Subject: Loader arm for heavy billets, 120 a year

Hello,

We build turning cells for forge shops. Their operators still hang steel billets on a crane to get them into the lathe, which is slow and has hurt people. We want a floor-mounted six-axis loader arm with a double three-jaw gripper, payload 225 kg at the tool flange, tool included. We would take 120 a year.

The billets are 300 mm in diameter, give or take 4, up to 300 mm high and 175 kg. They stand on two Euro pallets (EN 13698-1), with at least 80 mm between them but not accurately placed. We only face and bore them, so the outside stays raw. Short billets, up to 75 kg each, should be swapped in one visit to the lathe.

The wrist centre must reach 2.4 m from the swivel axis at about 1 m above the floor. Pallets, lathe and outfeed stand all round, so the arm must cover a full circle, at 90 degrees a second or faster. What stands on the floor must fit in 850 x 1,000 mm, with all connections at the back. The loader with its tool may weigh 1,400 kg; our fork-lifts take no more.

The cell gives 400 V three-phase at 16 A, of which the loader may draw 5 kW on average, and air at 6 bar. There are chips and coolant mist: IP54. A burst air tube or a power cut must not drop a billet or the arm.

Our other tools must fit the flange: 125 mm bolt circle with six M10, 10 mm dowel, 160 mm rim as ISO 9409-1-125-6-M10, but with a 63 H7 pilot.

We aim at a works cost of 45,000 euros each without the control cabinet, and at most 200,000 euros for tooling.

Regards,
Purchasing, turning cells

The designer's answer:

**What 225 kg at the flange means**

A steel billet of 300 x 300 weighs π/4 × 0.3² × 0.3 × 7,850 = 166 kg. With the limit of 175 kg, 50 kg is left for the tool, which as drawn comes to an estimated 40. Two full billets never hang on the arm together; two of 75 kg may.

The gripper axis lies 528 mm from the wrist centre (250 to the flange, 278 beyond). A full billet's centre hangs 306 mm off the twist axis. These two levers load the wrist.

**Reach, and a full circle**

The shoulder sits 325 mm in front of the swivel axis. The lower arm is 1,150 long; the forearm is 1,225 long and 300 above the elbow. With the lower arm at its forward limit of 76°, the wrist centre reaches 325 + 1,150 sin 76° + √(1,225² + 300²) = 2,702 mm, at 950 mm above the floor.

A fixed stop would cost the circle about 13°: the 40 mm dog and 30 mm pin meet at a radius of 308. So the dog drags the pin along a curved slot, 8.5° to either side, and the swivel gets its 180° each way.

**Choices weighed**

| Question | Option | Result at the brief's limits |
|---|---|---|
| Holding up the arm | Larger shoulder motor | 12.6 kN m / (250 × 0.85) = 59 N m continuous, against 35; works against the 5 kW |
| | Counterweight | 9.8 kN m at 0.6 m needs about 1,700 kg; over the mass limit |
| | **Gas spring** | 27 to 39 kN, 280 stroke |
| Wrist motors | In the wrist | Moving two 10 kg motors 1.1 m out adds 20 × 9.81 × 1.1 × cos 30° = 0.19 kN m at the shoulder when the forearm is stretched back and 30° up, where 0.1 is to spare |
| | **Above the elbow** | Needs concentric shafts and mitre gears |
| Jaw drive | A piston for each jaw | Three bores of about 104 mm with guide friction, and jaws that do not move together would not centre the billet |
| | **One piston and a wedge** | 125 mm bore, 3 to 1 |
| Links | Welded boxes | Cutting, welding and stress relief on every one of 120 |
| | **Sand castings** | Patterns once; hubs, ribs and cable rooms come with the shape |

The cost aim decides the last row: patterns for sand fit the tooling budget better than metal moulds, and spare each unit the welding.

**Six drives against their loads**

Every reducer is a bought cycloidal unit. Output is motor torque × ratio × 0.85, in kN m.

| Axis | Needed at rest | Available | Rated |
|---|---|---|---|
| Swivel | Inertia only, on a level floor | 28.6 N m × 199 → 4.8 | 4.5 |
| Shoulder | 7.3 after the spring | 35 × 250 → 7.4 | 7.4 |
| Elbow | about 5.1 | 28.6 × 240 → 5.8 | 5.8 |
| Roll | 1.28, plus about 0.05 for the wrist | 11.5 × 158 → 1.5 | 1.4 |
| Bend | 1.28, plus about 0.05 for the wrist | 11.5 × 147.5 → 1.4 | 1.38 |
| Twist | 175 × 9.81 × 0.306 = 0.53 | 11.5 × 108 → 1.06 | 0.78 |

The 1.28 is 9.81 × √((225 × 0.528)² + (175 × 0.306)²). The shoulder and elbow loads include estimated link masses.

Stretched forward, the shoulder bears 12.6 kN m, and the spring takes 37 kN × 0.265 m = 9.8. Stretched back it bears 11.7 and the spring only 4.4, so that pose sets the motor. The spring's open force is 95 bar on a 60 mm rod: 26.9 kN.

The roll reducer also carries the forearm. The payload tilts it with 225 × 9.81 × 1.42 = 3.1 kN m, and forearm and wrist bring that to about 3.75. Ball bearings of this size take 2.5, so this unit runs on taper rollers specified for 5.7.

**Three motions through one forearm**

The roll reducer turns the forearm itself. A tubular shaft inside it drives the bend, and a 20 mm shaft inside that drives the twist. At 190°/s the inner shaft turns at 190/6 × 81 = 2,565 rpm. Two bearings at each end, about 70 mm apart, hold its ends square; its critical speed is estimated at 6,500 rpm.

The forearm tube is 150 outside and 126 inside. Payload stress where it meets the thicker sleeve is 2.7 kN m / 166 cm³ = 16 MPa, so stiffness governs. Aluminium of the same section would bend more than twice as far as ductile iron.

**Gripping a raw billet and keeping it**

At 6 bar the piston pulls 6.9 kN. After wedge and guide friction each jaw presses with 3.8 kN. Three jaws with serrated carbide tips, at a friction of 0.4, hold 4.6 kN: 2.6 times a 175 kg billet.

The 32 mm stroke moves each jaw 10.7 mm, so the tips run from a circle of 292.7 to one of 314. That grips 296 and releases 304 with 5 mm a side.

A pilot-operated check valve in each closing port traps the air if a tube bursts. The gripper valves are bistable and stay put without power, and every motor has a brake. A pressure switch at 4.5 bar has the billet set down. A 3D camera and a laser sensor find the billets, and a nozzle blows chips away.

**How the pieces are made**

| Pieces | Material | Process, and what it asks |
|---|---|---|
| Base, turret, lower arm, elbow housing, forearm, wrist castings, balancer eyes | Ductile iron | Sand cast, then machined; draft, 4 mm stock, openings for core prints where cored |
| Eleven spur gears and pinions | 16MnCr5 | Turned, hobbed, case-hardened, bores or journals ground |
| Base jaws | 16MnCr5 | Milled, case-hardened, ground |
| Shafts, balancer pins, tool flange, wedges | 42CrMo4 | Turned; seats, keyseats and the wedges' T-slots machined |
| Fingers, jaw keepers | 42CrMo4 | Laser cut from plate; the fingers then milled, drilled and tapped |
| Covers, brackets, elbow box | S235 | Laser cut, bent where needed, the box welded, powder coated |
| Motor plate, gear cover | 7075-T6 | Milled; the plate's three pilots in one set-up, and the cover's bearing seat and dowel holes in one |
| Tool neck, centre block, gripper bodies, pistons | 7075-T6 | Turned, milled except the pistons, hard anodised |
| Gaskets | NBR | Laser cut |
| Two circuit boards | FR4 | Etched and populated |

Repeats keep cost down: motors 1 and 3 are the same, as are the three wrist motors. The floor plates turn over to serve left and right. Bearings, mitre gears, seals, valves and slides are bought.

**Hoses that must follow the wrist**

Three risers lie loosely once round the base drum and climb through the hollow swivel. A 42 mm conduit passes the elbow and ends on a spring-return slide of 220 stroke. The tool hose has one of 500: fully paid out, 1,780 mm of hose lies between its fairlead and the tool, against an estimated need of 1,730 with roll, bend and twist at their worst limits. With the hose on, roll and twist are limited to 210° each way.

**Assembly and service**

Floor plates, base, swivel reducer and turret go up first, then the lower arm. Forearm and wrist are built on the bench, joined to the elbow housing and hoisted on as one group. The gas spring goes on empty, while the shoulder motor's brake holds the arm, and is charged only once both eyes are pinned. It must be vented before an eye comes off. A brake alone is too little above a fitter's hands, so the arm also hangs from a hoist from before the spring is fitted or vented until it is charged. For this the lower arm stands upright and the forearm points forward, so that the arm can only tip into the sling round its forearm. Gauge holes across each joint set the encoders.

**Check against the brief**

| Target | Verdict |
|---|---|
| 225 kg with tool | To be tested: all axes hold it at rest by estimate, the shoulder with 1% in hand; shoulder peak open, see below |
| Billets 300 ± 4, 175 kg | Diameters met: 292.7 to 314. Weight met hanging upright, 2.6 times; missed when held level: 175 × 9.81 × 0.128 = 220 N m tips the billet in the jaws, and friction resists only about 3.8 × 0.4 × 0.225 = 0.34 kN m, 1.5 times. Longer fingers must grip nearer the billet's middle; their length, the added guide friction and what they leave of a short billet for the chuck have to be worked out, and the hold tested |
| Two of 75 kg at once | Weight met: 150 kg of 175; open whether the longer fingers leave the chuck enough to hold |
| 80 mm between billets | Met between billets of one height: open fingers need about 50. A much taller neighbour on the wrist's side would be in the way, so the controller takes the tallest billets first, which ties the order of work; whether the cells can live with that is still to be asked of the buyer |
| Finding loose billets | To be tested |
| Reach 2.4 m | Met: 2.70 m |
| Full circle, 90°/s | Met: ±180°, 100°/s at 3,320 motor rpm |
| 850 x 1,000, connections at back | Met: 730 x 851 |
| 1,400 kg | Met: 1,230 kg |
| 5 kW average on 16 A | To be tested on the real cycle |
| IP54 | To be tested; the covers of base and elbow box are gasketed, the wrist's gear rooms have shaft seals |
| Burst tube, power cut | Check valves and brakes fitted; to be tested |
| Tool flange | Pattern met: six M10 on 125, rim 160, pilot 63; its 10 mm pin is 20 mm long and stands 20 − 10.5 = 9.5 mm proud. One of 30 would stand 19.5 proud and need a hole that deep, which the other tools may lack; the 9.5 has yet to be checked against their holes |
| 45,000 and 200,000 euros | Not costed; sand castings, repeated pieces and bought units serve them, but both sums must be worked out from suppliers' prices before release |

Weak spots I accept or leave open:

- The shoulder drive asks 17.5 kN m at peak; a reducer of this size probably gives nearer 14. The supplier must confirm it, or the next size goes in.
- The shoulder motor has only about 1% in hand when stretched back with a full billet, and the bend drive about 4% and the roll drive 5% with the billet at its longest lever. The loads must be worked out again with the parts' real masses, and a larger motor or reducer, whichever sets the limit, goes in wherever nothing is left.
- The billet sags by an estimated 1.8 mm with the forearm level. The controller has to correct for it, by an amount measured on the first arm.
- The tool hose has 50 mm to spare, on an estimated need. It must be tried at the worst angles; if it pulls tight, hose and slide need more length, or roll and twist less range.
- The elbow box must come off to change a wrist motor.

The model that follows still has the short fingers, which must be put right before its release.

design.py (build123d, millimetres) builds the pieces and their assembly, and ends with product, the parts list, where each made piece names the folder of its shop programs. Its other words: bodies: what moves as one, the first standing still; joins: how the copies of a body hold; joints: a tree, each at 0 in the pose drawn; stops: copies that meet at the end of a range; loops: pins that close a linkage; couples: gears, screws, belts and cables; followers: pushed along until they touch; cables: drawn only; order: each copy with the way it comes from, and how far; show: about six seconds of the product at work; stands: false if it is held, hung or bolted down; mounted: what a wall, door or bench holds; pushed: stays until it is moved on; yearly: how many are made in a year; spec: the ratings, loads, sizes and flows of such a product; drives: what moves each axis; tools: tool points with their payload. Part 1 of 7:

FILE: design.py
"""Six-axis billet loader, 225 kg class, with a double three-jaw gripper."""

import functools
import math
from bisect import bisect
from itertools import accumulate
from types import SimpleNamespace as Sizes
from typing import NamedTuple

from build123d import *


def polar(radius, angle, centre=(0, 0)):
    return (centre[0] + radius * math.cos(math.radians(angle)), centre[1] + radius * math.sin(math.radians(angle)))


def ring(pcd, count, start=0, centre=(0, 0)):
    return [polar(pcd / 2, start + 360 * k / count, centre) for k in range(count)]


def grid(xs, ys):
    return [(x, y) for x in xs for y in ys]


# ---------------------------------------------------------------- axes and pose
SHOULDER_X, SHOULDER_Z = 325, 650
ARM_LENGTH, ELBOW_RISE, FOREARM_LENGTH, FLANGE_X = 1150, 300, 1225, 250
HEADING, LEAN, DIP, TOOL_HEADING = 11, 20, 22, -47  # turret from +x, lower arm back, forearm down, flange from +x
BASE_FRONT = -90  # where axis 1 has its zero
ROLL_ZERO = 90  # axis 4 has its zero with the bend axis level and the hose on top, so the hose winds as far either way

# ---------------------------------------------------------------- fits and stock
STOCK = 4  # machining stock on castings
PILOT_PLAY, RUNNING_PLAY, PRESS, SEAT = 0.05, 0.08, 0.03, 0.01  # taken on the shaft, or in the hole for a bought pin; SEAT: k5, for bearings and keyed gears
LEAD, BORED_FROM = 0.5, 14.5  # lead-in chamfer; narrower holes are only drilled
DRAFT, CENTRE_HOLE = 1.5, 4
# A dowel places a cover and a diamond pin clocks it: the pin's two lands lie across the line between them, so the holes' distance may stray.
DIAMOND, DIAMOND_PRESS, DIAMOND_PLAY = (0.4, 0.8), 0.003, 0.02  # half the diagonals of its head and the interference of its shank, as shares of the diameter; the play on its lands
PITCH = {3: 0.5, 4: 0.7, 5: 0.8, 6: 1, 8: 1.25, 10: 1.5, 12: 1.75, 16: 2, 20: 2.5, 24: 3}
CLEARANCE = {3: 3.4, 4: 4.5, 5: 5.5, 6: 6.6, 8: 9, 10: 11, 12: 13.5, 16: 17.5, 20: 22}
COUNTERBORE = {5: 10, 6: 11, 8: 15, 10: 18, 12: 20, 16: 26, 20: 33}
SOCKET_HEAD = {3: (5.5, 2.5), 4: (7, 3), 5: (8.5, 4), 6: (10, 5), 8: (13, 6), 10: (16, 8), 12: (18, 10), 16: (24, 14), 20: (30, 17)}  # ISO 4762: head, key
KEY = {5: (5, 3), 6: (6, 3.5), 8: (7, 4), 10: (8, 5), 12: (8, 5)}  # DIN 6885, by width: height, depth in the shaft
G_1_8 = (9.728, 0.907)  # ISO 228: major diameter, pitch
CORD, CORD_DEPTH, CORD_GROOVE = 3, 2.5, 4  # O-rings
GASKET, GASKET_SEATED = 2, 1.7
SHEET, BRACKET_T = 3, 6  # plain covers; brackets, thick enough for M6 threads
GREASE_PLUG, GREASE_PITCH = 10, 1  # DIN 906, flush; every gear room has an inlet and an outlet
ZERO_PIN, ZERO_DEPTH = 6, 6  # each joint has a gauge hole in both its links, in line when the axis is at zero

# ---------------------------------------------------------------- servo motors: standard 176 and 130 flanges, shafts keyed to DIN 6885
BIG_MOTOR = Sizes(square=176, length=215, flange=20, notch=32, pilot=114.3, holes=ring(200, 4, 45), m=12, shaft=35, shaft_length=79, key=10, end_m=8, relief=(43.5, 13), cap=95, cap_height=40, kg=27)
SHOULDER_MOTOR = Sizes(**{**vars(BIG_MOTOR), "length": 240, "kg": 30})
SMALL_MOTOR = Sizes(square=130, length=160, flange=14, notch=24, pilot=110, holes=ring(145, 4, 45), m=8, shaft=24, shaft_length=45, key=8, end_m=6, relief=(32.5, 5), cap=64, cap_height=30, kg=10)
MOTOR_PILOT = 4  # relief: diameter and width of the groove at the floor of a pinion's bore
JOINT_MOTOR_Y = 89  # flange of motors 2 and 3 from the arm's middle plane

# ---------------------------------------------------------------- cycloidal reducers, each along its joint's axis toward the carrier's face
SWIVEL = Sizes(ratio=35.6, kg=112, back=146, pilot=390, seat=184, flange=460, flange_top=235, body=432, front=266, carrier=350, face=272, bore=150.4,
               case_holes=ring(430, 16, 11.25), case_m=16, out_m=16, out_holes=[polar(150, a) for a in (*range(-126, -55, 14), *range(42, 113, 14))])
SHOULDER = Sizes(ratio=250, kg=66, back=-50, pilot=290, seat=-25, flange=344, flange_top=5, body=300, front=52, carrier=260, face=64, bore=58,
                 case_holes=ring(316, 24, 7.5), case_m=12, out_m=16, out_holes=[polar(113, a + b) for a in (0, 90, 180, 270) for b in (-18, 0, 18)])
CLUSTERS = [[polar(r, a + b) for r, bs in ((108, (-21, -7, 7, 21)), (84, (-18, 0, 18))) for b in bs] for a in (-52, 68, 188)]
ELBOW = Sizes(ratio=240, kg=52, back=-52, pilot=284, seat=-30, flange=325, flange_top=5, body=284, front=54, carrier=250, face=62, bore=58,
              case_holes=ring(304, 16, 11.25), case_m=12, out_m=12, out_holes=sum(CLUSTERS, []))
ROLL = Sizes(ratio=43, kg=21, back=292, pilot=200, seat=330, flange=244, flange_top=356, body=200, front=372, carrier=172, face=376, bore=72.4,
             case_holes=ring(222, 12, 15), case_m=10, out_m=10, out_holes=ring(136, 12, 15))
# Reducer 4 alone carries forearm, wrist, tool and billet: 3.75 kN m with the arm level, 5.6 at half a g more, 9 at the elbow's peak. Balls in this size bear only 2.5, so it is
# the type on taper rollers. Their two rows stand back to back and act 153 apart; each (C 114 kN, C0 238 kN) bears 26, 39 and 62 kN, and a carrier screw 22 of its 48 at most.
ROLL_ROLLERS = Sizes(d=9, length=14, angle=30, rows=(305, 359), tilt=5700, momentary=11400)
BEND = Sizes(ratio=59, kg=12, back=62, pilot=160, seat=72, flange=200, flange_top=92, body=164, front=128, carrier=140, face=136, bore=64,
             case_holes=ring(182, 12, 15), case_m=8, out_m=10, out_holes=ring(110, 12, 15))
TWIST = Sizes(ratio=81, kg=8, back=170, pilot=140, seat=176, flange=184, flange_top=194, body=148, front=226, carrier=120, face=231, bore=40,
              case_holes=[polar(83, a + b) for a in (0, 180) for b in (-52, -26, 0, 26, 52)], case_m=8, out_m=10, out_holes=ring(88, 8, 22.5))
CARRIER_PILOT, INPUT_COLLAR = 4, 8
REDUCER_PORTS = ring(226, 2, 33)  # grease goes into reducers 2 and 3 at the lower one and out at the upper
NOTCH_FLOOR = 205  # the sixteen screws of reducer 1 sit in notches

# ---------------------------------------------------------------- gears: module, teeth, face from and to along their axis
SWIVEL_PINION, CENTRE_GEAR = Sizes(m=2.5, z=17, z0=281, z1=308), Sizes(m=2.5, z=95, z0=282, z1=307)
ROLL_PINION, ROLL_GEAR = Sizes(m=2, z=18, z0=255, z1=277), Sizes(m=2, z=66, z0=256, z1=276)
BEND_PINION, BEND_GEAR = Sizes(m=2, z=24, z0=229, z1=249), Sizes(m=2, z=60, z0=230, z1=248, bore=38, hub=52, seat=(234, 252), key=8, key_length=16, keys=2)
TWIST_PINION, TWIST_GEAR = Sizes(m=2, z=36, z0=207, z1=225), Sizes(m=2, z=48, z0=208, z1=224, bore=15, hub=23, seat=(209, 228), key=5, key_length=18, keys=2)
CHEEK_GEAR, IDLER = Sizes(m=2, z=35, z0=-99, z1=-83, bore=18, hub=30, seat=(-95, -71), key=6, key_length=22, keys=1), Sizes(m=2, z=28, z0=-100, z1=-82)
BACKLASH, KEY_WAYS = 0.1, ("+X", "-X")  # a second key lies opposite the first
BIG_MITRE = Sizes(m=3, z=30, face=15, hub=60, hub_end=66, collar=50, back=74, bore=40, key=12, nose=38, key_from=47, key_to=72, keys=1, set_m=6, set_at=57)
SMALL_MITRE = Sizes(m=2.5, z=20, face=10, hub=32, hub_end=36, collar=18, back=38, bore=15, key=5, nose=18, key_from=19, key_to=37, keys=2, set_m=5, set_at=31)
SET_SCREW = 6  # length of the screws that bear on the mitre gears' keys
GEAR_CHAMBER, CHAMBER_TOP, SLEEVE_SPIGOT, SLEEVE_BORE = 254, 322, 106, 96
CENTRE_GEAR_HOLES, CENTRE_GEAR_SEAT = ring(128, 6), 298
ROLL_SLEEVE, ROLL_SLEEVE_BORE = 60, 46

# ---------------------------------------------------------------- bearings and seals: bore, outside, width
EYE_BEARING, REAR_BEARING, NECK_BEARING = (50, 90, 28), (40, 68, 15), (40, 80, 30.2)
CORE_BEARING, CROSS_BEARING, IDLER_BEARING, CHEEK_BEARING = (15, 28, 7), (15, 42, 19), (12, 28, 8), (70, 90, 10)
STEADY_BEARING = (17, 26, 5)
IDLER_FLOAT = 0.2  # the idler's bearings are pressed on its journals; their outer rings slide into the H7 seats, with this end play
REAR_SEAL, NECK_SEAL, CHEEK_SEAL = (40, 68, 7), (45, 72, 8), (75, 95, 7)  # radial shaft seals to DIN 3760; the grease lies on their lips' side
NECK_CLIP, CROSS_CLIP = (83.5, 2.65), (44.5, 1.85)  # DIN 472 grooves: diameter, width
SHAFT_CLIP = {15: (14.3, 1.1, 2.2), 18: (17, 1.3, 2.4), 38: (36, 1.85, 4.2)}  # DIN 471, by shaft: the groove's diameter and width, the ring's back

# ---------------------------------------------------------------- floor plates and base (z from the foot's underside, front toward -y)
PLATE, PLATE_T, PLATE_CORNER = 240, 25, 30
FRONT_PLATE_AT, REAR_PLATE_AT = (245, -245), (245, 170)
FRONT_BOLTS, REAR_BOLTS = [(222, -230), (170, -268)], [(228, 190), (222, 245)]
FOOT_BOLTS = [(s * x, y) for s in (1, -1) for x, y in FRONT_BOLTS + REAR_BOLTS]
JACK_HOLES = [(s * (FRONT_BOLTS[0][0] + FRONT_BOLTS[1][0]) / 2, (FRONT_BOLTS[0][1] + FRONT_BOLTS[1][1]) / 2) for s in (1, -1)]  # for levelling screws
ANCHORS, ANCHOR_D = grid((88,), (-70, 0, 70)), 18
FOOT_X, FOOT_FRONT, FOOT_REAR, FOOT_T, FOOT_NOTCH, FOOT_SEAT = 270, -320, 305, 32, 135, 18
DRUM, DRUM_INSIDE, DRUM_CEILING = 495, 455, 136
BOTTOM_COVER, BOTTOM_SEAT, BOTTOM_HOLES = 482, 8, ring(470, 12, 15)
HATCH_Y, HATCH_X, HATCH_TOP, HATCH_T = -262, 120, 178, 6
HATCH_WINDOW, HATCH_HOLES = (-90, 90, 40, 134), grid((-105, 0, 105), (22, 156))
TUNNEL_X, BOX_X, BOX_Y, BOX_TOP, BOX_PLATE_T = 170, 258, 450, 236, 6
TUNNEL_MOUTH, BOX_FRONT, BOX_RIBS, BOX_PAD = 268, FOOT_REAR + 12, [(190, 282), (214, 289), (238, 296)], (-170, -100, 360, 415)
BASE_EARTH, RISER_CLAMP, RISER_CLAMP_HOLES, RISER_Z = (190, 180), (-55, 55, 60, 160), grid((-40, 40), (145,)), 85
# The swivel's drag stop: a dog under the turret drags it to the end of its curved slot, and so stops 2 degrees beyond 180 either way.
STOP_Y, STOP_SEAT, STOP_GUIDE, STOP_HOLES = 308, 244, (232, 96, 28), grid((-30, 30), (-35,)) + grid((-75, 75), (33,))
STOP_PIN, STOP_PIN_LENGTH, STOP_SHOE, STOP_SHOE_T, STOP_PLAY = 30, 60, 44, 10, 0.2
STOP_SHOE_ANGLE, STOP_DRAG = 7, 8.5  # to either side
DOG, DOG_WIDTH = [(200, 277), (325, 277), (325, 335), (305, 392), (215, 340)], 40
BOX_WINDOW, BOX_HOLES = (-230, 230, 22, 212), grid((-225, -75, 75, 225), (11, 223)) + grid((-242, 242), (117,))
POWER_PLUG, SIGNAL_PLUG, AIR_INLET, EARTH_STUD, LUG_T = (-120, 140), (-120, 70), (10, 70), (10, 140), 2
PLUG_CUTOUT, PLUG_HOLES = (108, 36), grid((-65, 65), (-16, 16))  # Han 24B panel cut-out
BATTERY_BOARD, BATTERY_AT, BATTERY_HOLES = (110, 70), (130, 117), grid((-50, 50), (-30, 30))
CELLS, CELL_PEGS, CELL_PEG_D = grid((-14,), (14, -10)), [(2.75, 6), (49.23, -6)], 2.64  # plus pins of two Keystone 2460 holders, and their pegs
BOARD_T, SPACER = 1.6, 10

# ---------------------------------------------------------------- turret (x forward, y toward the motors' side)
SKIRT, DECK, DECK_UNDER, DECK_TOP, DECK_SEAT = 420, 510, 312, 352, 350
PAD_X, PAD_Y, PAD_WIDTH = 200, 240, 95
PAD_HOLES = [(x + dx, 332) for x in (-PAD_X, PAD_X) for dx in (-32, 32)]  # for the fork-lift brackets
SWIVEL_MOTOR_X, SWIVEL_MOTOR_Z, PEDESTAL, PINION_HOLE = -CENTRE_GEAR.m * (CENTRE_GEAR.z + SWIVEL_PINION.z) / 2, 415, 150, 54
PEDESTAL_RIB = (-204, -174, -88, -55)
TUBE, TUBE_BORE, TUBE_FLANGE, TUBE_END, TUBE_HOLES = 76, 66, 100, 140, ring(88, 4, 45)
BARREL, BARREL_INSIDE, BARREL_Y, WALL_Y = 370, 310, 20, (182, 212)
UPRIGHT = [(-228, 340), (-222, 440), (205, 775), (400, 560), (247, 340)]
UPRIGHT_LEDGE = (145, 225, 700, 756)  # the flat-topped lug where its slope meets the barrel
UPRIGHT_RECESS = [(-190, 365), (-188, 432), (125, 678), (170, 520), (200, 365)]
BRACE = [(168, 340), (247, 340), (425, 505), (205, 525)]
BRACKET, BRACKET_Y = [(150, 325), (150, 448), (175, 470), (240, 470), (400, 432), (400, 322), (235, 318)], (-100, -45)
STOP_X, STOP_TOP, BUFFER_Z, STOP_ROOT = (280, 310), 456, 437, 16
# lane: where a riser lies in the cable tube; held: in the clamp; coil: how high its loose turn lies in the drum
POWER_RISER, SIGNAL_RISER, AIR_RISER = Sizes(d=22, lane=(16, 6), held=34, coil=30), Sizes(d=16, lane=(-12, 14), held=2, coil=56), Sizes(d=10, lane=(-8, -16), held=-24, coil=76)
RISERS = (POWER_RISER, SIGNAL_RISER, AIR_RISER)
GREASE_PORT, GREASE_OUTLET, CABLE_WINDOW, WINDOW_D, MOTOR_LEAD = (-45, 100), (105, 40), (90, 430), 60, 14
HOOD_X, HOOD_Y, HOOD_TOP, HOOD_HOLES = (-36, 104), (-110, 12), (622, 536), [(10, -82), (78, -82)]
JUNCTION, JUNCTION_Y, JUNCTION_PLUG = (-26, 94, 440, 530), 32, 20  # the plug box under the hood
JUNCTION_HOLES, JUNCTION_OUTLETS, JUNCTION_DROP = [(-18, 585), (86, 498), (-18, 452), (86, 452)], [(10, 490), (70, 470)], (10, -60)
GUIDE_Y, GUIDE_HOLES, GUIDE_CLIP = -238, [(20, -210), (70, -210)], (110, 426)
GUIDE = [(-6, DECK_SEAT + 2 * BRACKET_T), (132, DECK_SEAT + 2 * BRACKET_T), (249, 368), (283, 440), (208, 490), (166, 450), (49, 448), (-6, 398)]
HOLDER, HOLDER_ANGLE, HOLDER_HOLES, HOLDER_ROOT, HOLDER_CLIP = (-203, 133), 135, grid((-10,), (-25, 25)), 9, 135

# ---------------------------------------------------------------- lower arm (x up the arm, y backward, z toward the balancer)
ARM_ROWS = [(20, -172, 172, -11, 62, (4, 6), 0), (130, -166, 166, -13, 70, (4, 6), 0), (215, -154, 154, -17, 79, (4, 6), 0), (310, -142, 142, -48, 87, (4, 6), 0),
            (420, -134, 134, -64, 90, (4, 6), 0), (560, -128, 128, -66, 90, (4, 6), 0), (700, -124, 124, -36, 93, (4, 6), 0), (820, -127, 127, -19, 108, (3.2, 6), 0),
            (940, -140, 140, -19, 122, (2.8, 6), 0), (1040, -155, 155, -19, 108, (2.8, 6), 0), (1130, -164, 164, -19, 70, (2.8, 6), 0)]
ARM_ROOM = [(215, -132, 132, -4, 64, (4, 6), 0), (310, -128, 128, -33, 73, (4, 6), 0), (420, -120, 120, -50, 76, (4, 6), 0), (560, -114, 114, -52, 76, (4, 6), 0),
            (700, -110, 110, -22, 79, (4, 6), 0), (820, -113, 113, -6, 93, (3.2, 6), 0), (945, -122, 122, -6, 102, (2.8, 6), 0)]
LOWER_HUB, LOWER_HUB_Z, LOWER_CUP, CASE_SCREW_SEAT = 368, (-15, 70), 348, 48
UPPER_HUB, UPPER_HUB_Z, UPPER_FLAT, CLUSTER_SEAT = 360, (-27, 91), 280, 79
LUG_REACH, LUG_WIDTH = 222, 70
CORE_COVER, CORE_HOLE, CORE_COVER_HOLES = 130, 84, ring(110, 4, 45)
CORE_COVERS = [(385, "+Z", 92), (330, "-Z", -58), (850, "-Z", -22)]
ARM_NIPPLES, NIPPLE_SEAT = [polar(158, a, (ARM_LENGTH, 0)) for a in (70, 112)], 68  # they pack the gap round reducer 3 against chips and coolant
POST_AT, POST_HEIGHT, POST_WIDTH = (1150, -92), 47, 32
POST_PLAY = 0.6  # of the painted post in its seat on the tool neck

# ---------------------------------------------------------------- gas balancer (x from the upper eye to the lower)
UPPER_EYE, LOWER_EYE, BALANCER_Z, BOSS_Z = 710, (400, 377), 155, 108
EYE, EYE_WIDTH, EYE_NECK, EYE_SEAT, EYE_HOLES = 136, 60, 90, -14, ring(112, 6)
PIN_SHANK, PIN_COLLAR, CAP_T, CAP_CROWN, WASHER_T = 50, 62, 6, (98, 4), 6
PIN_FLANGE, PIN_FLANGE_T, PIN_SCREW_SEAT, PIN_HOLES = 112, 15, 6, ring(88, 8, 22.5)
GAS_TUBE, GAS_BORE, GAS_ROD, GAS_BLOCK, GAS_END = 100, 84, 60, 110, 620
GAS_OPEN, GAS_STROKE = 1000, 280  # between the eyes: 7 more than at dead centre, and 26 to spare when the arm meets its buffer
GAS_GUARD, GAS_GUARD_T, GAS_GUARD_LENGTH = 105, 1.5, 310  # the sleeve that covers the rod
# The spring is fitted empty, when its rod slides by hand, and charged through its valve once both eyes are on their pins; it is vented there before an eye comes off.
GAS_BAR, GAS_PORT, GAS_WAY = 95, (0, 112), 4
RAIL, RAIL_HOLES, RAIL_CLIPS = (-95, 500, -42, 38), [(112, -28), (112, 28), (290, -20)], [(-50, 12), (410, 12)]
CONDUIT, CLIP_CENTRE, CLIP_FOOT, CLIP_HOLES = 42, 25, 4, grid((-8, 8), (38,))
RING_FOOT = 8  # of the swivel rings that the conduits slide through
SLIDE = Sizes(car=40, end=10, width=40, height=12, centre=39)  # pays a conduit out along x and draws it back; out: how far it stands from its rear stop
CONDUIT_SLIDE = Sizes(stroke=220, out=0, fairlead=False, holes=grid((-70, 60), (0,)), grams=420)
# Fully paid out, the tool hose is 1780 long from its fairlead to the tool's clip; with roll, bend and twist all at their worst limits it needs 1730.
# The rear stop leaves 870 between ring and clip: the loop in which it keeps its least radius when the wrist folds toward it.
HOSE_SLIDE = Sizes(stroke=500, out=100, fairlead=True, holes=grid((-190, -125, -60), (0,)), grams=900)

# ---------------------------------------------------------------- elbow housing (x along the forearm, z toward its axis)
DISC, DISC_Y = 360, (30, 68)
MOTOR_PLATE_X, CASE_X, CHAMBER_X, NOSE = 185, 205, 286, 250
WRIST_MOTOR_R, WRIST_MOTOR_ANGLES = ROLL_GEAR.m * (ROLL_GEAR.z + ROLL_PINION.z) / 2, {"roll": 90, "bend": -37, "twist": 217}
WRIST_MOTORS = {name: polar(WRIST_MOTOR_R, a, (0, ELBOW_RISE)) for name, a in WRIST_MOTOR_ANGLES.items()}
GEAR_CASE = [(y, ELBOW_RISE + z) for y, z in ((-136, -124), (136, -124), (136, 22), (69, 153), (-69, 153), (-136, 22))]
PLATE_HOLES = [(s * y, ELBOW_RISE + z) for s in (1, -1) for y, z in ((100, 52), (78, 98), (90, -112))]
PLATE_DOWELS, PLATE_PIN_SUNK = grid((-117, 117), (ELBOW_RISE + 27,)), 11.5
WEB, WEB_Y, WEB_FILLET = [(40, 140), (CASE_X + 1, 140), (CASE_X + 1, 250), (296, 250), (324, 160), (165, -72)], (32, 128), 30  # from the disc to the gear case: a box 100 x 96 at its least
WEB_CORE, WEB_CORE_Y = [(138, 118), (228, 118), (228, 184), (284, 184), (298, 160), (182, -6), (172, 64)], (56, 94)
WEB_PRINT, WEB_PRINTS = 34, [(200, 66), (236, 108)]  # the core stands on these
SEAT_RELIEF, CASE_PLUG, CASE_DRAIN, DRAIN_Y = (-38, 86, 150, 198), (240, 0), (281, 228), -132
ELBOW_LUG, ELBOW_ZERO = [(-45, -160), (-62, -212), (-112, -196), (-135, -105)], (-80, -180)
# The elbow's buffers meet the lower arm's edges 1 to 2 degrees beyond each limit.
ELBOW_BUFFER, ELBOW_STOPS = (40, 10), [(260, -10, 136), (-206, 4, 159)]
HORN = [(-165, 40), (-240, 145), (-240, 187), (-164, 187), (-164, 172), (-140, 172), (-80, 120)]  # carries the rear buffer
HORN_SEAT, HORN_ROOT = -172, 8  # the buffer's seat runs from the horn's tip to here; the radius under it
SIDE_PAD_Y, SIDE_HOLES = -140, grid((222, 250), (218, 292))
TRAY_Z, TRAY_HOLES, TRAY = 197, grid((-125, -85), (50,)), (-220, -34, -140, 110)
TRAY_SLIDE, TRAY_SEAT, TRAY_FOOT = (-188, 0), 176, (-148, -62, 32, 67)
CARRIER, CARRIER_T, BRACKET_HOLES = (-20, 264, 200, 320), 8, grid((0, 130), (216, 304))
VALVE_PLATE = [(-20, 200), (150, 200), (150, 335), (215, 345), (215, 470), (-20, 470)]
VALVES, VALVE_BACK, VALVE_HOLES, VALVE_STATIONS = (-16, 208, 366, 466), 328, grid((-4, 196), (380, 452)), [61 + 22 * k for k in range(6)]  # four to the grippers, nozzle, supply
SHELF_WIDTH, REGULATOR_AT, SHELF_SLIDE, MOUNT_HOLES = 240, (75, -80), (260, 70), grid((-45, 45), (0,))
IO_BOX, IO_BOX_T = (-140.5, -28, -137, 118, TRAY_Z + BRACKET_T, 454), 2.5
IO_BOARD, IO_HOLES, LID_HOLES = (170, 90), grid((-80, -15, 80), (-40, 40)), grid((-114, 114), (-108, 108))
STANDOFF, CLINCH_HOLE = 12, {3: 4.2, 4: 5.4, 5: 5}  # self-clinching standoffs M3, nuts M4 and studs M5
GLAND_PLATE, GLAND_WINDOW, GLAND_HOLES = (96, 220, 4), (44, 170, 6, (0, -12)), grid((-36, 36), (-98, 98))
SOCKETS = grid((0,), (-65, -12, 41))
VALVE_WAY, SENSOR_WAY, FEED_WAY, WAY_Z, GROMMET, BOX_LEAD = 62, 20, -40, 60, 18, 10  # the leads' ways through the box's top and far side

# ---------------------------------------------------------------- forearm and wrist (x from the wrist centre, z along the bend axis)
FOREARM_REAR, FOREARM_FRONT = ROLL.face - FOREARM_LENGTH, -260
SLEEVE, SLEEVE_END, FOREARM, FOREARM_BORE, SWELL = 172, -690, 150, 126, 210
FOREARM_SPIGOT, NECK_PILOT, NECK_HOLES = 110, 156, ring(186, 12)
SWELL_PAD_Y, SWELL_PAD_X, NAME_PAD_X, NAME_PAD_Y = 106, -292, -352, 102
NECK, NECK_FLANGE, NECK_FRONT, NECK_SPIGOT, NECK_SEAT, TONGUE_HOLES = 160, -238, -150, 104, -244, ring(128, 12, 15)
TONGUE, TONGUE_UNDER, TONGUE_ROOM, ROOM_FLOOR = 168, -62, 104, -35
BEND_TUBE, BEND_BORE, TWIST_BAR = 46, 24, 20
# A steady bearing lies this deep in each end of the bend shaft. With the core bearing it holds that end of the twist shaft square:
# its first critical speed is 6500 rpm (3700 on the steady bearings alone), and it runs at 2565.
STEADY_DEPTH = 75
REAR_BEARING_X, NECK_SEAL_X, SEAL_LAND = ROLL.face + 5, -BIG_MITRE.back - NECK_BEARING[2] - NECK_SEAL[2] - 1, 20
BEND_REAR, BEND_FRONT, TWIST_REAR = BEND_GEAR.z0 - 2, FOREARM_LENGTH - BIG_MITRE.nose, TWIST_GEAR.z0 - 2
CROSS_X, CROSS_COLLAR = CHEEK_GEAR.m * (CHEEK_GEAR.z + IDLER.z), 22
CHEEK_INNER, CHEEK_BEARING_Z, GEAR_FLOOR, CHEEK_OUTER, GEAR_COVER_T = -64, -76, -80, -102, 13
CHEEK_FLOAT = 2  # the outer ring slides in its seat, on a wave spring
SEAL_COLLAR, SEAL_COLLAR_Z, SEAL_RECESS, SEAL_RECESS_Z = 106, -58.5, 112, -57  # the cheek seal sits in a collar on the body, which reaches into the wrist base
LOWER_CHEEK = [((0, 0), 70), ((CROSS_X, 0), 49)]
GEAR_COVER_HOLES = [(x, s * y) for s in (1, -1) for x, y in ((-48, 32), (5, 58), (100, 46.5), (152, 36.5))]
GEAR_COVER_DOWELS, COVER_PIN_SUNK = [(-56, 0), (55, 50)], 9.5
BLOCK_X, BLOCK_Y, POST_TOP = 88, 42, 92
BODY_PLUG, COVER_PLUGS, TWIST_ZERO = (120, 0), [(CROSS_X, 0), (0, 0)], 19
# The cheek hands axis 5's torque to the body through a post: its four M16, at 130 kN each, hold 3.0 kN m by friction against 2.2 at the drive's peak. The dowels only locate.
POST_HOLES, POST_M, POST_SUNK, POST_DOWELS = [(x, s * y) for s in (1, -1) for x, y in ((122, 42), (156, 26))], 16, 17, [(120, 0), (158, 0)]
POST_PLAN, POST_FLARE = [(106, 58), (136, 58), (TWIST.back, 38)], (30, 50)  # half its outline; between which heights it widens
UPPER_CHEEK, CHEEK_TOP, CHEEK_SKIRT, CHEEK_RIM, CHEEK_COVER_T = [((0, 0), 114), ((130, 0), 58)], 156, 97, 7, 4
CHEEK_COVER_HOLES = [(x, s * y) for s in (1, -1) for x, y in ((-88, 36), (-30, 90), (45, 86), (105, 57), (171, 9))]
FLANGE, FLANGE_PILOT, FLANGE_HOLES, FLANGE_DOWEL, FLANGE_BACK = 160, 63, ring(125, 6, 30), [polar(62.5, 0)], 228
FLANGE_PIN_SUNK = 10.5

# ---------------------------------------------------------------- tool (x from the flange; each gripper's z from the tool's axis)
ADAPTER, ADAPTER_T, ADAPTER_SEAT, ADAPTER_HOLES = 190, 27, 14, ring(125, 12, 15)
TOOL_NECK, TOOL_NECK_FLANGE, TOOL_NECK_BORE, TOOL_SPIGOT, TOOL_NECK_WALL = 94, 150, 74, 86, 18
HEAD_FLANGE, HEAD_FLANGE_T, HEAD_FLAT, HEAD_HOLES, HEAD_WASHER = 140, 14, 53, grid((-39, 39), (-42.5, 42.5)), (20, 10.5, 2)
NECK_FLAT, NECK_CLIP_AT, BLOCK_DOWELS, BLOCK_PIN_SUNK = 42, (132, -23), [(-18, 28), (18, -28)], 9.5
GRIPPER_X, JAW_ANGLES = 278, (15, 135, 255)
BLOCK, BLOCK_FLAT, BLOCK_Z, BLOCK_WEB, BLOCK_HOLES = 186, 80, 58, 8, grid((-26, 0, 26), (0,))
# The stroke moves the tips from a circle of 292.7 to one of 314: a raw billet of 296 to 304 is gripped with 5 of stroke in hand, and let go with 5 a side.
CYLINDER, PISTON_T, PISTON_ROD, STROKE = 125, 11, 30, (-11, 21)
PISTON_Z, PISTON_PAD = BLOCK_WEB - STROKE[0], (50, 0.5)  # it lands on a pad at either end, so the air gets behind it
PORT_X, OPEN_PORT, SHUT_PORT = -32, 9, 49.5
PORTS = grid((PORT_X,), (-SHUT_PORT, -OPEN_PORT, OPEN_PORT, SHUT_PORT))
CHECK_HEIGHT, PILOT_HEIGHT, PILOT_REACH, GAUGE_PORTS = 34, 22, 18, [(22, SHUT_PORT), (-22, -SHUT_PORT)]  # check valves, tees and pressure switches
GRIPPER, GRIPPER_TOP, GRIPPER_SPIGOT, SLOT_FLOOR, SLOT, KEEPER_T = 210, 108, 7, 64, 40, 8
GRIPPER_ARM, GRIPPER_NOTCH = 100, 30  # each jaw runs in an arm of this width; the radius between two arms
WEDGE_ROOM, WEDGE_FLOOR, ROD_SEAL_Z = 104, 61, 56
GRIPPER_HOLES = [polar(73, a + b) for a in JAW_ANGLES for b in (-30, 30)]
WEDGE, WEDGE_T, WEDGE_Z, WEDGE_RATIO, WEDGE_SPIGOT, WEDGE_SUNK = 90, 14, 79.5, 3, 3.5, 5.5
HOOK_R, HOOK_T, HOOK_WIDTH, HOOK_PLAY, TONGUE_T = 28, 9, 28, 0.2, 12  # the jaws' slanted T-heads
JAW_R, JAW_NECK, JAW_TOP, JAW_PLAY, JAW_HOLES, JAW_DOWEL = (49, 109), 28, 117, 0.05, [(71, 0), (97, 0)], [(84, 0)]
NECK_FROM, KEEPER_FROM, JAW_GREASE = 60.5, 56.5, (80, 86)  # each jaw's back shuts its slot in the keeper; where its nipple sits on the arm
# A sensor in one arm measures its gap to a ramp on the jaw: 1.7 shut on nothing, 2.0 to 2.8 on a billet, 3.8 open.
JAW_SENSOR, SENSOR_GAP, SENSOR_OUT, RAMP, RAMP_SLOPE = (80, 76), 0.2, 22, (62, 91), 5
BILLET, BILLET_TOP = 300, 156
FINGER_WIDTH, FINGER_SEAT, FINGER_BACK, FINGER_TOP, FINGER_FACE = 25, 138, 142, 204, BILLET / 2 + 1.5
FINGER_LEAD = (4, 8)  # the slope that guides it down over a billet: wide, high
TIP_M, TIP_LENGTH, TIPS = 12, 25, grid((0,), (168, 188))  # serrated carbide tips, set to the billet by their threads
FINGER = [(28, JAW_TOP - 1), (200, JAW_TOP - 1), (200, FINGER_BACK), (190, FINGER_BACK), (190, 158), (176, 174), (174, FINGER_TOP),
          (FINGER_FACE + FINGER_LEAD[0], FINGER_TOP), (FINGER_FACE, FINGER_TOP - FINGER_LEAD[1]), (FINGER_FACE, FINGER_BACK), (28, FINGER_BACK)]
LASER, LASER_X, LASER_HOLES = (62, 44, 104), 28, grid((12, 36), (0,))
CAMERA, CAMERA_HOLES = (72, 84, 56), grid((-30, 30), (0,))
NOZZLE_AT, NOZZLE_INLET, TUBE_GRIP = (0, -40), (0, 18, 15), 12

# ---------------------------------------------------------------- pallets to EN 13698-1 and their billets
PALLET_HEIGHT, PALLETS = 144, [(-1290, -80), (1200, -80)]
BILLETS = [(-1505, 165), (-1125, 165), (-1490, -375), (-1110, -355), (975, 205), (1380, 205), (995, -350)]


# ================================================================ sketches and features
CUTS = []  # the machined features of the piece that is being built, in order; the programs are written from them
AXES = {"X": (Plane.YZ, Vector(1, 0, 0)), "Y": (Plane.XZ, Vector(0, 1, 0)), "Z": (Plane.XY, Vector(0, 0, 1))}


class Side(NamedTuple):
    """A face to sketch on, and the way out of the metal."""
    plane: Plane
    out: Vector

    def sunk(self, depth):
        return Side(Plane(self.plane.origin - self.out * depth, self.plane.x_dir, self.plane.z_dir), self.out)

    def spots(self, points):
        return [Plane(self.plane.from_local_coords(p), self.plane.x_dir, self.out).location for p in points]


def side(way, level):
    """The face that looks toward way; points on it are the other two coordinates, in their order."""
    plane, axis = AXES[way[1]]
    return Side(Plane(axis * level, plane.x_dir, plane.z_dir), axis if way[0] == "+" else -axis)


def about(centre, points):
    return [(centre[0] + x, centre[1] + y) for x, y in points]


def turned_by(angle, points):
    return [tuple(Vector(p).rotate(Axis.Z, angle))[:2] for p in points]


def disc(d, at=(0, 0), bore=0):
    with BuildSketch() as sketch:
        with Locations(at):
            Circle(d / 2)
            if bore:
                Circle(bore / 2, mode=Mode.SUBTRACT)
    return sketch.face()


def outline(points, r=0):
    area = sum(a[0] * b[1] - a[1] * b[0] for a, b in zip(points, points[1:] + points[:1]))
    with BuildSketch() as sketch:
        Polygon(*(points if area > 0 else points[::-1]), align=None)
        if r:
            fillet(sketch.vertices(), r)
    return sketch.face()


def oblong(x0, x1, y0, y1, r=0):
    return outline([(x0, y0), (x1, y0), (x1, y1), (x0, y1)], r)


def centred(width, height, r=0, at=(0, 0)):
    return oblong(at[0] - width / 2, at[0] + width / 2, at[1] - height / 2, at[1] + height / 2, r)


def belt(circles, grow=0):
    """The outline of a belt round circles (centre, radius) that are given anticlockwise."""
    circles = [(c, r + grow) for c, r in circles]
    pairs = list(zip(circles, circles[1:] + circles[:1]))
    normals = [math.degrees(math.atan2(b[1] - a[1], b[0] - a[0]) - math.acos((ra - rb) / math.dist(a, b))) for (a, ra), (b, rb) in pairs]
    with BuildSketch() as sketch:
        with BuildLine():
            for ((a, ra), (b, rb)), leave, on in zip(pairs, normals, normals[1:] + normals[:1]):
                Line(polar(ra, leave, a), polar(rb, leave, b))
                ThreePointArc(*[polar(rb, leave + (on - leave) % 360 * k / 2, b) for k in range(3)])
        make_face()
    return sketch.face()


def slot(a, b, width):
    return belt([(a, width / 2), (b, width / 2)])


def pierced(face, *windows, holes=(), d=0):
    return face.cut(*windows, *[disc(d, p) for p in holes]).face()


def pad(face, sketch, height, taper=0, mode=Mode.ADD):
    """Extrudes a sketch out of a face; a negative height goes into it."""
    way = face.out * math.copysign(1, height)
    placed = face.plane * sketch
    extrude(placed if placed.normal_at().dot(way) > 0 else -placed, abs(height), dir=way, taper=taper, mode=mode)


def hollow(face, sketch, depth, taper=0):
    pad(face, sketch, -depth, taper, Mode.SUBTRACT)


def steps(z0, *lands):
    """Profile points (diameter, z) of lands (diameter, where it ends), from z0 on."""
    starts = [z0, *(z for _, z in lands)]
    return [p for (d, z), start in zip(lands, starts) for p in ((d, start), (d, z))]


def chamfered(outer, bore, lead):
    """The corners of a closed profile, with the square outside ones broken."""
    points, loop, ends = [], outer + bore[::-1], (outer[0][1], outer[-1][1])
    for before, (d, z), after in zip(loop[-1:] + loop, loop, loop[1:] + loop[:1]):
        a, b = (Vector((p[0] - d) / 2, p[1] - z) for p in (before, after))
        square = abs(a.dot(b)) < 1e-6 and a.cross(b).Z < 0 and min(a.length, b.length) > 1.9 * lead
        points.append([(d + 2 * v.X, z + v.Y) for v in (a.normalized() * lead, b.normalized() * lead)] if lead and square and (d >= BORED_FROM or z in ends and (d, z) in outer) else [(d, z)])
    return points


def turned(outer, bore=None, lead=LEAD, plane=Plane.XY, r=0, mode=Mode.ADD):
    """Revolves about the plane's normal an outside and a bore, both as (diameter, z) with z rising; r rounds all corners off the axis."""
    bore = bore or [(0, outer[0][1]), (0, outer[-1][1])]
    corners = chamfered(outer, bore, lead)
    outside, inside = sum(corners[:len(outer)], []), sum(corners[len(outer):], [])
    section = outline([(d / 2, z) for d, z in outside + inside])
    if r:
        section = section.fillet_2d(r, [v for v in section.vertices() if v.X > 1e-6])
    revolve(Plane(plane.origin, plane.x_dir, -plane.y_dir) * section, Axis(plane.origin, plane.z_dir), mode=mode)
    CUTS.append(Sizes(kind="turned", outer=outside, bore=inside[::-1]))


def grooved(name, d, land, z0, z1):
    """A turned groove down to diameter d in a land, outside or inside."""
    pad(side("+Z", z0), disc(land + 1, bore=d) if d < land else disc(d, bore=land - 1), z1 - z0, mode=Mode.SUBTRACT)
    CUTS.append(Sizes(kind="groove", name=name, d=d, land=land, z0=z0, z1=z1))


@functools.cache
def cutter(*profile):
    with BuildPart() as tool:
        revolve(Plane.XZ * outline([(0, profile[0][1]), *[(d / 2, z) for d, z in profile if d], (0, profile[-1][1])]), Axis.Z)
    return tool.part


def sink(face, points, *profile):
    with Locations(*face.spots(points)):
        add(cutter(*profile), mode=Mode.SUBTRACT)


def drill_point(d, depth, angle=140):
    return (0, -depth - d / 2 / math.tan(math.radians(angle / 2)))


def faced(name, face, sketch, stock=STOCK + 1):
    """Takes the stock off a face, within the sketch; the cutter may enter from outside."""
    pad(face, sketch, stock, mode=Mode.SUBTRACT)
    CUTS.append(Sizes(kind="face", name=name, face=face.sunk(-stock), sketch=sketch, depth=stock))


def milled(name, face, sketch, depth, tool=20):
    hollow(face, sketch, depth)
    CUTS.append(Sizes(kind="pocket", name=name, face=face, sketch=sketch, depth=depth, tool=tool))


def bored(name, face, d, depth, at=((0, 0),), cored=0, lead=LEAD, fit=True, below=math.inf):
    """below: the diameter of the bore in whose floor it lies, if that leaves a cutter little room."""
    sink(face, at, *([(d + 2 * lead, 0), (d, -lead)] if lead else [(d, 0)]), (d, -depth))
    CUTS.append(Sizes(kind="bore", name=name, face=face, at=at, d=d, depth=depth, cored=cored, lead=lead, fit=fit, below=below))


def undercut(name, face, at, land, d, width):
    """A circlip groove below the face, in a bore of diameter land."""
    sink(face, [at], (d, 0), (d, -width))
    CUTS.append(Sizes(kind="undercut", name=name, face=face, at=[at], land=land, d=d, depth=width))


def drilled(name, face, at, d, depth, blind=False):
    sink(face, at, (d, 0), (d, -depth), *[drill_point(d, depth)] * blind)
    CUTS.append(Sizes(kind="drill", name=name, face=face, at=at, d=d, depth=depth, blind=blind))


def counterbored(name, face, at, d, depth):
    sink(face, at, (d, 0), (d, -depth))
    CUTS.append(Sizes(kind="counterbore", name=name, face=face, at=at, d=d, depth=depth))


def screw_holes(name, face, at, m, depth, sunk=0):
    if sunk:
        counterbored(name, face, at, COUNTERBORE[m], sunk)
    drilled(name, face.sunk(sunk), at, CLEARANCE[m], depth - sunk)


def tapped(name, face, at, m, depth, blind=True, pitch=None):
    pitch = pitch or PITCH[m]
    core = round((m - pitch) * 10 + 0.01) / 10
    deep = depth + 3 * pitch * blind
    sink(face, at, (m, 0), (m, -depth), *[(core, -depth), (core, -deep), drill_point(core, deep)] * blind)
    CUTS.append(Sizes(kind="tap", name=name, face=face, at=at, d=m, pitch=pitch, core=core, depth=depth, deep=deep, blind=blind))


def reamed(name, face, at, d, depth, blind=True, jig=False):
    """On the mill the drill goes 2 deeper than the reamer; in a jig the reamer follows a twist drill to the end."""
    core, deep = round(d) - 0.2, depth + 2 * (blind and not jig)
    sink(face, at, *dict.fromkeys([(d, 0), (d, -depth), *[(core, -depth), (core, -deep), drill_point(core, deep, 118 if jig else 140)] * blind]))
    CUTS.append(Sizes(kind="ream", name=name, face=face, at=at, d=d, core=core, depth=depth, deep=deep, blind=blind))


def centre_holes(z0, z1):
    """60 degree centres in both ends of a shaft along z."""
    for face in (side("-Z", z0), side("+Z", z1)):
        sink(face, [(0, 0)], (CENTRE_HOLE, 0), drill_point(CENTRE_HOLE, 0, 60))
        CUTS.append(Sizes(kind="centre", face=face, d=CENTRE_HOLE, depth=-drill_point(CENTRE_HOLE, 0, 60)[1]))


def keyseat(name, shaft, width, z0, z1, keys=1):
    """DIN 6885 seats in a shaft along z, the first on its +x side."""
    for way, sign in zip(KEY_WAYS[:keys], (1, -1)):
        milled(name, side(way, sign * shaft / 2), slot((0, z0 + width / 2), (0, z1 - width / 2), width), KEY[width][1], tool=width - 1 if width < 8 else width - 2)


def keyway(bore, width, z0, z1, keys=1):
    """DIN 6885 ways in a hub along z, the first on its +x side."""
    to = bore / 2 + KEY[width][0] - KEY[width][1] + 0.3
    pad(side("+Z", z0), oblong(-to if keys > 1 else 0, to, -width / 2, width / 2), z1 - z0, mode=Mode.SUBTRACT)
    CUTS.append(Sizes(kind="keyway", w=width, to=to, z0=z0, z1=z1, keys=keys))


def key_span(gear):
    return sum(gear.seat) / 2 - gear.key_length / 2, sum(gear.seat) / 2 + gear.key_length / 2


def gear_seat(gear):
    """Keyseats and circlip groove of a shaft that carries a spur gear."""
    groove, width, _ = SHAFT_CLIP[gear.bore]
    grooved("circlip", groove, gear.bore + SEAT, gear.seat[0] - width, gear.seat[0])
    keyseat("gear key", gear.bore + SEAT, gear.key, *key_span(gear), gear.keys)


def grease_port(face, at, wall):
    tapped("grease plug", face, [at], GREASE_PLUG, wall, blind=False, pitch=GREASE_PITCH)


def zero_mark(face, at, depth=ZERO_DEPTH, blind=True):
    reamed("zero gauge", face, [at], ZERO_PIN, depth, blind, jig=True)


def half_tooth(m, z, r, backlash):
    """Half the angle of an involute tooth at radius r."""
    involute = lambda a: math.tan(a) - a
    base = m * z / 2 * math.cos(math.radians(20))
    return math.degrees((math.pi / 2 - backlash / m) / z + involute(math.radians(20)) - involute(math.acos(min(base / r, 1))))


def tip(gear):
    return gear.m * (gear.z + 2)


def toothed(gear, z0=None):
    """Cuts the involute gaps of a spur gear; a tooth points along +x."""
    m, z, z0 = gear.m, gear.z, gear.z0 if z0 is None else z0
    root, top = m * (z / 2 - 1.25), m * (z / 2 + 1.1)
    foot = max(m * (z / 2 - 1.08), m * z / 2 * math.cos(math.radians(20)))
    gap = lambda r: 180 / z - half_tooth(m, z, r, BACKLASH)
    flank = [(r, gap(r)) for r in (foot, 0.55 * foot + 0.45 * top, top)]
    edges = []
    for middle in (360 * (k + 0.5) / z for k in range(z)):
        down, up = ([polar(r, middle + s * a) for r, a in flank] for s in (-1, 1))
        edges += [Edge.make_three_point_arc(*down), Edge.make_three_point_arc(down[0], polar(root, middle), up[0]), Edge.make_three_point_arc(*up),
                  Edge.make_line(up[2], polar(top, middle + 360 / z - gap(top)))]
    pad(side("+Z", z0), Face(Wire.make_circle(top + m), [Wire(edges)]), gear.z1 - gear.z0, mode=Mode.SUBTRACT)
    CUTS.append(Sizes(kind="teeth", m=m, z=z, z0=z0, z1=z0 + gear.z1 - gear.z0))


class Panel(NamedTuple):
    """A flat part of a sheet piece: its underside, its place in the blank, its thickness."""
    plane: Plane
    flat: Location
    t: float

    @property
    def top(self):
        return Side(self.plane.offset(self.t), self.plane.z_dir)


def panel(sketch, t, plane=Plane.XY, flat=Location()):
    extrude(plane * sketch, t, dir=plane.z_dir)
    CUTS.append(Sizes(kind="panel", sketch=flat * sketch, t=t, plane=plane))
    return Panel(plane, flat, t)


def flange(parent, a, b, sketch, up=True):
    """Bends a flange through a right angle off the edge a to b, which has the parent on its right; its sketch has x from a, y from the end of the bend."""
    t, r, k, length, angle = parent.t, parent.t, 0.38, math.dist(a, b), 90 if up else -90
    edge = Pos(a) * Rot(Z=math.degrees(math.atan2(b[1] - a[1], b[0] - a[0])))
    frame, centre = parent.plane.location * edge, t + r if up else -r
    allowance = math.pi / 2 * (r + k * t)
    revolve(frame * (Plane.XZ * oblong(0, length, 0, t)), Axis((0, 0, centre), (angle, 0, 0)).located(frame), 90)
    CUTS.append(Sizes(kind="bend", sketch=parent.flat * edge * oblong(0, length, 0, allowance), angle=angle, r=r, k=k,
                      line=[(parent.flat * edge * Pos(x, allowance / 2)).position for x in (0, length)]))
    return panel(sketch, t, Plane(frame * Pos(0, 0, centre) * Rot(X=angle) * Pos(0, 0, -centre)), parent.flat * edge * Pos(0, allowance))


def blend(part, r, *points):
    """Fillets the seams that pass nearest to the points."""
    fillet([part.edges().sort_by(lambda edge: edge.distance_to(point))[0] for point in points], r)


def draft_ends(sketch, reach):
    """Trims a casting that parts on y = 0 to a sketch that draws in to both sides."""
    halves = [Solid.extrude_taper(Plane.XZ * sketch if way < 0 else -(Plane.XZ * sketch), (0, way * reach, 0), DRAFT) for way in (1, -1)]
    add(halves[0].fuse(halves[1]), mode=Mode.INTERSECT)


def section(x, y0, y1, z0, z1, n, mid):
    """The outline across x: y0 to y1 wide at height mid, z0 to z1 high, n (above, below) for how full; both halves lean in from mid by twice the draft."""
    y, half, edges = (y0 + y1) / 2, (y1 - y0) / 2, []
    for high, power in zip((z1 - mid, z0 - mid), n):
        lean = math.tan(math.radians(2 * DRAFT)) * abs(high)
        turns = [k * math.pi / 400 for k in range(401)]
        rise = [abs(math.sin(t)) ** (2 / power) if 0 < k < 400 else 0 for k, t in enumerate(turns)]
        fine = [Vector(x, y + (half - lean * r) * math.copysign(abs(math.cos(t)) ** (2 / power), math.cos(t)), mid + high * r) for t, r in zip(turns, rise)]
        run = [0, *accumulate((b - a).length for a, b in zip(fine, fine[1:]))]
        spots = [(bisect(run, s := run[-1] * k / 12) - 1, s) for k in range(1, 12)]
        points = [fine[0], *(fine[i] + (fine[i + 1] - fine[i]) * ((s - run[i]) / (run[i + 1] - run[i])) for i, s in spots), fine[-1]]
        speed = min(run[-1] / 12, 2.2 * abs(high))
        ways = [Vector(0, -lean, way * high).normalized() * speed for way in (1, -1)]
        edges.append(Edge.make_spline(points, ways, parameters=list(range(13)), scale=False))
    return Wire(edges)

def flowing(rows, count=16):
    """A smooth solid along x through rows (x, y0, y1, z0, z1, n, mid), lofted at even steps on curves that never overshoot them."""
    flat = [(*r[:5], *r[5], r[6]) for r in rows]
    spans = [b[0] - a[0] for a, b in zip(flat, flat[1:])]
    rates = [[(v - u) / h for u, v in zip(a, b)] for a, b, h in zip(flat, flat[1:], spans)]
    slopes = [rates[0], *([2 * p * q / (p + q) if p * q > 0 else 0 for p, q in zip(a, b)] for a, b in zip(rates, rates[1:])), rates[-1]]
    wires = []
    for i in range(count):
        s, k = i * sum(spans) / (count - 1), 0
        while k < len(spans) - 1 and s > spans[k]:
            s, k = s - spans[k], k + 1
        t, h = s / spans[k], spans[k]
        r = [(1 + 2 * t) * (1 - t) ** 2 * a + t * (1 - t) ** 2 * h * p + t * t * (3 - 2 * t) * b + t * t * (t - 1) * h * q for a, b, p, q in zip(flat[k], flat[k + 1], slopes[k], slopes[k + 1])]
        wires.append(section(*r[:5], (r[5], r[6]), r[7]))
    return Solid.make_loft(wires)


def along(way, centre=(0, 0)):
    """The plane to revolve about an axis that runs along +X, +Y or +Z through centre."""
    return Plane(side(way, 0).spots([centre])[0])


# ================================================================ castings
@functools.cache
def base_outside():
    with BuildPart() as base:
        under = side("+Z", -STOCK)
        half = [(FOOT_NOTCH, -200), (FOOT_NOTCH, FOOT_FRONT), (FOOT_X - 20, FOOT_FRONT), (FOOT_X, FOOT_FRONT + 20), (FOOT_X, FOOT_REAR + 20)]
        pad(under, outline(half + [(-x, y) for x, y in half[::-1]], 5), FOOT_T + STOCK, DRAFT)
        for at in grid((-FOOT_X, FOOT_X), (95, 190)):  # locating lugs
            pad(under, centred(20, 30, 6, at), FOOT_T + STOCK - 2, DRAFT)
        half = [(TUNNEL_X, 120), (TUNNEL_X, 272), (BOX_X, FOOT_REAR - 8), (BOX_X, BOX_Y + STOCK + 2)]
        pad(under, outline(half + [(-x, y) for x, y in half[::-1]], 14), BOX_TOP + STOCK, 1)
        fillet(base.faces().sort_by(Axis.Z)[-1].edges(), 4)
        hollow(side("+Z", BOX_TOP + 1), disc(DRUM + 16), BOX_TOP + 1 - SWIVEL.seat + 8, DRAFT)
        turned([(DRUM + 3, -STOCK), (DRUM - 4, SWIVEL.seat - 6), (DRUM - 18, SWIVEL.seat + STOCK)], lead=0)
        with BuildPart() as hatch:
            pad(under, oblong(-HATCH_X - 3, HATCH_X + 3, HATCH_Y - 2 * STOCK + 1, -190), HATCH_TOP + STOCK - 1, 1)
            fillet(hatch.faces().sort_by(Axis.Z)[-1].edges().filter_by(Axis.Y), 20)
        blend(base, 6, *[(*polar(DRUM / 2, a), FOOT_T) for a in (-25, 25, 180)], *[(s * TUNNEL_X, y, z) for s in (1, -1) for y, z in ((220, FOOT_T), (180, 100))])
        for x, y in BOX_RIBS:
            for s in (1, -1):
                pad(side("+Z", FOOT_T - 2), disc(22, (s * x, y + 2)), BOX_TOP - FOOT_T - 4, 1)
        top = side("+Z", BOX_TOP - 2)
        pad(top, oblong(*BOX_PAD, 14), 10, 4 * DRAFT)
        pad(top, centred(STOP_GUIDE[0] + 8, STOP_GUIDE[1] + 6, 8, (0, STOP_Y)), STOP_SEAT + STOCK - BOX_TOP + 2, DRAFT)
    return base.part


@functools.cache
def base_core():
    """The room inside the base: drum, front window, cable tunnel and connector box."""
    with BuildPart() as core:
        turned([(DRUM_INSIDE, -20), (DRUM_INSIDE - 4, DRUM_CEILING - 24), (SWIVEL.pilot - 2 * STOCK, DRUM_CEILING + 4), (SWIVEL.pilot - 2 * STOCK, SWIVEL.seat + 20)], lead=0)
        pad(side("-Y", -150), oblong(*HATCH_WINDOW, 15), 140)
        pad(side("+Y", 130), oblong(20 - TUNNEL_X, TUNNEL_X - 20, BOX_WINDOW[2], DRUM_CEILING - 10, 15), 140)
        pad(side("+Y", TUNNEL_MOUTH), oblong(22 - TUNNEL_X, TUNNEL_X - 22, BOX_WINDOW[2], BOX_WINDOW[3], 15), 60)
        pad(side("+Y", BOX_FRONT), oblong(*BOX_WINDOW, 15), BOX_Y - FOOT_REAR + 10)
    return core.part


def make_base():
    with BuildPart() as base:
        add(base_outside())
        add(base_core(), mode=Mode.SUBTRACT)
        faced("foot", side("-Z", 0), oblong(-FOOT_X - 15, FOOT_X + 15, FOOT_FRONT - 5, BOX_Y + 15))
        bored("bottom cover seat", side("-Z", 0), BOTTOM_COVER + 2, BOTTOM_SEAT, cored=DRUM_INSIDE - 6, lead=0, fit=False)
        tapped("bottom cover screws", side("-Z", BOTTOM_SEAT), BOTTOM_HOLES, 5, 9)
        top = side("+Z", SWIVEL.seat)
        faced("reducer seat", top, disc(DRUM - 5, bore=SWIVEL.pilot - 20))
        bored("reducer pilot", top, SWIVEL.pilot, SWIVEL.seat - DRUM_CEILING + 2, cored=SWIVEL.pilot - 2 * STOCK, lead=1)
        tapped("reducer screws", top, SWIVEL.case_holes, SWIVEL.case_m, 32)
        screw_holes("foot bolts", side("+Z", FOOT_T), FOOT_BOLTS, 20, FOOT_T, sunk=FOOT_T - FOOT_SEAT)
        tapped("levelling screws", side("+Z", FOOT_T), JACK_HOLES, 12, FOOT_T, blind=False)
        seat = side("+Z", STOP_SEAT)
        faced("stop seat", seat, centred(STOP_GUIDE[0] + 12, STOP_GUIDE[1] + 10, at=(0, STOP_Y)))
        tapped("stop screws", seat, about((0, STOP_Y), STOP_HOLES), 12, 18)
        zero_mark(side("+X", DRUM / 2), (0, SWIVEL.seat - 24), ZERO_DEPTH + 2)
        front, rear = side("-Y", HATCH_Y), side("+Y", BOX_Y)
        faced("hatch", front, oblong(-HATCH_X - 8, HATCH_X + 8, -10, HATCH_TOP + 10, 10), 2 * STOCK)
        tapped("hatch screws", front, HATCH_HOLES, 6, 12)
        faced("connector face", rear, oblong(-BOX_X - 5, BOX_X + 5, -5, BOX_TOP + 5), STOCK + 3)
        tapped("connector plate screws", rear, BOX_HOLES, 6, 14)
        tapped("earth screw", side("+Y", BOX_FRONT), [BASE_EARTH], 6, 12)  # its seat is ground bright and left bare
        tapped("riser clamp screws", side("+Y", TUNNEL_MOUTH), RISER_CLAMP_HOLES, 6, 12)
    return base.part
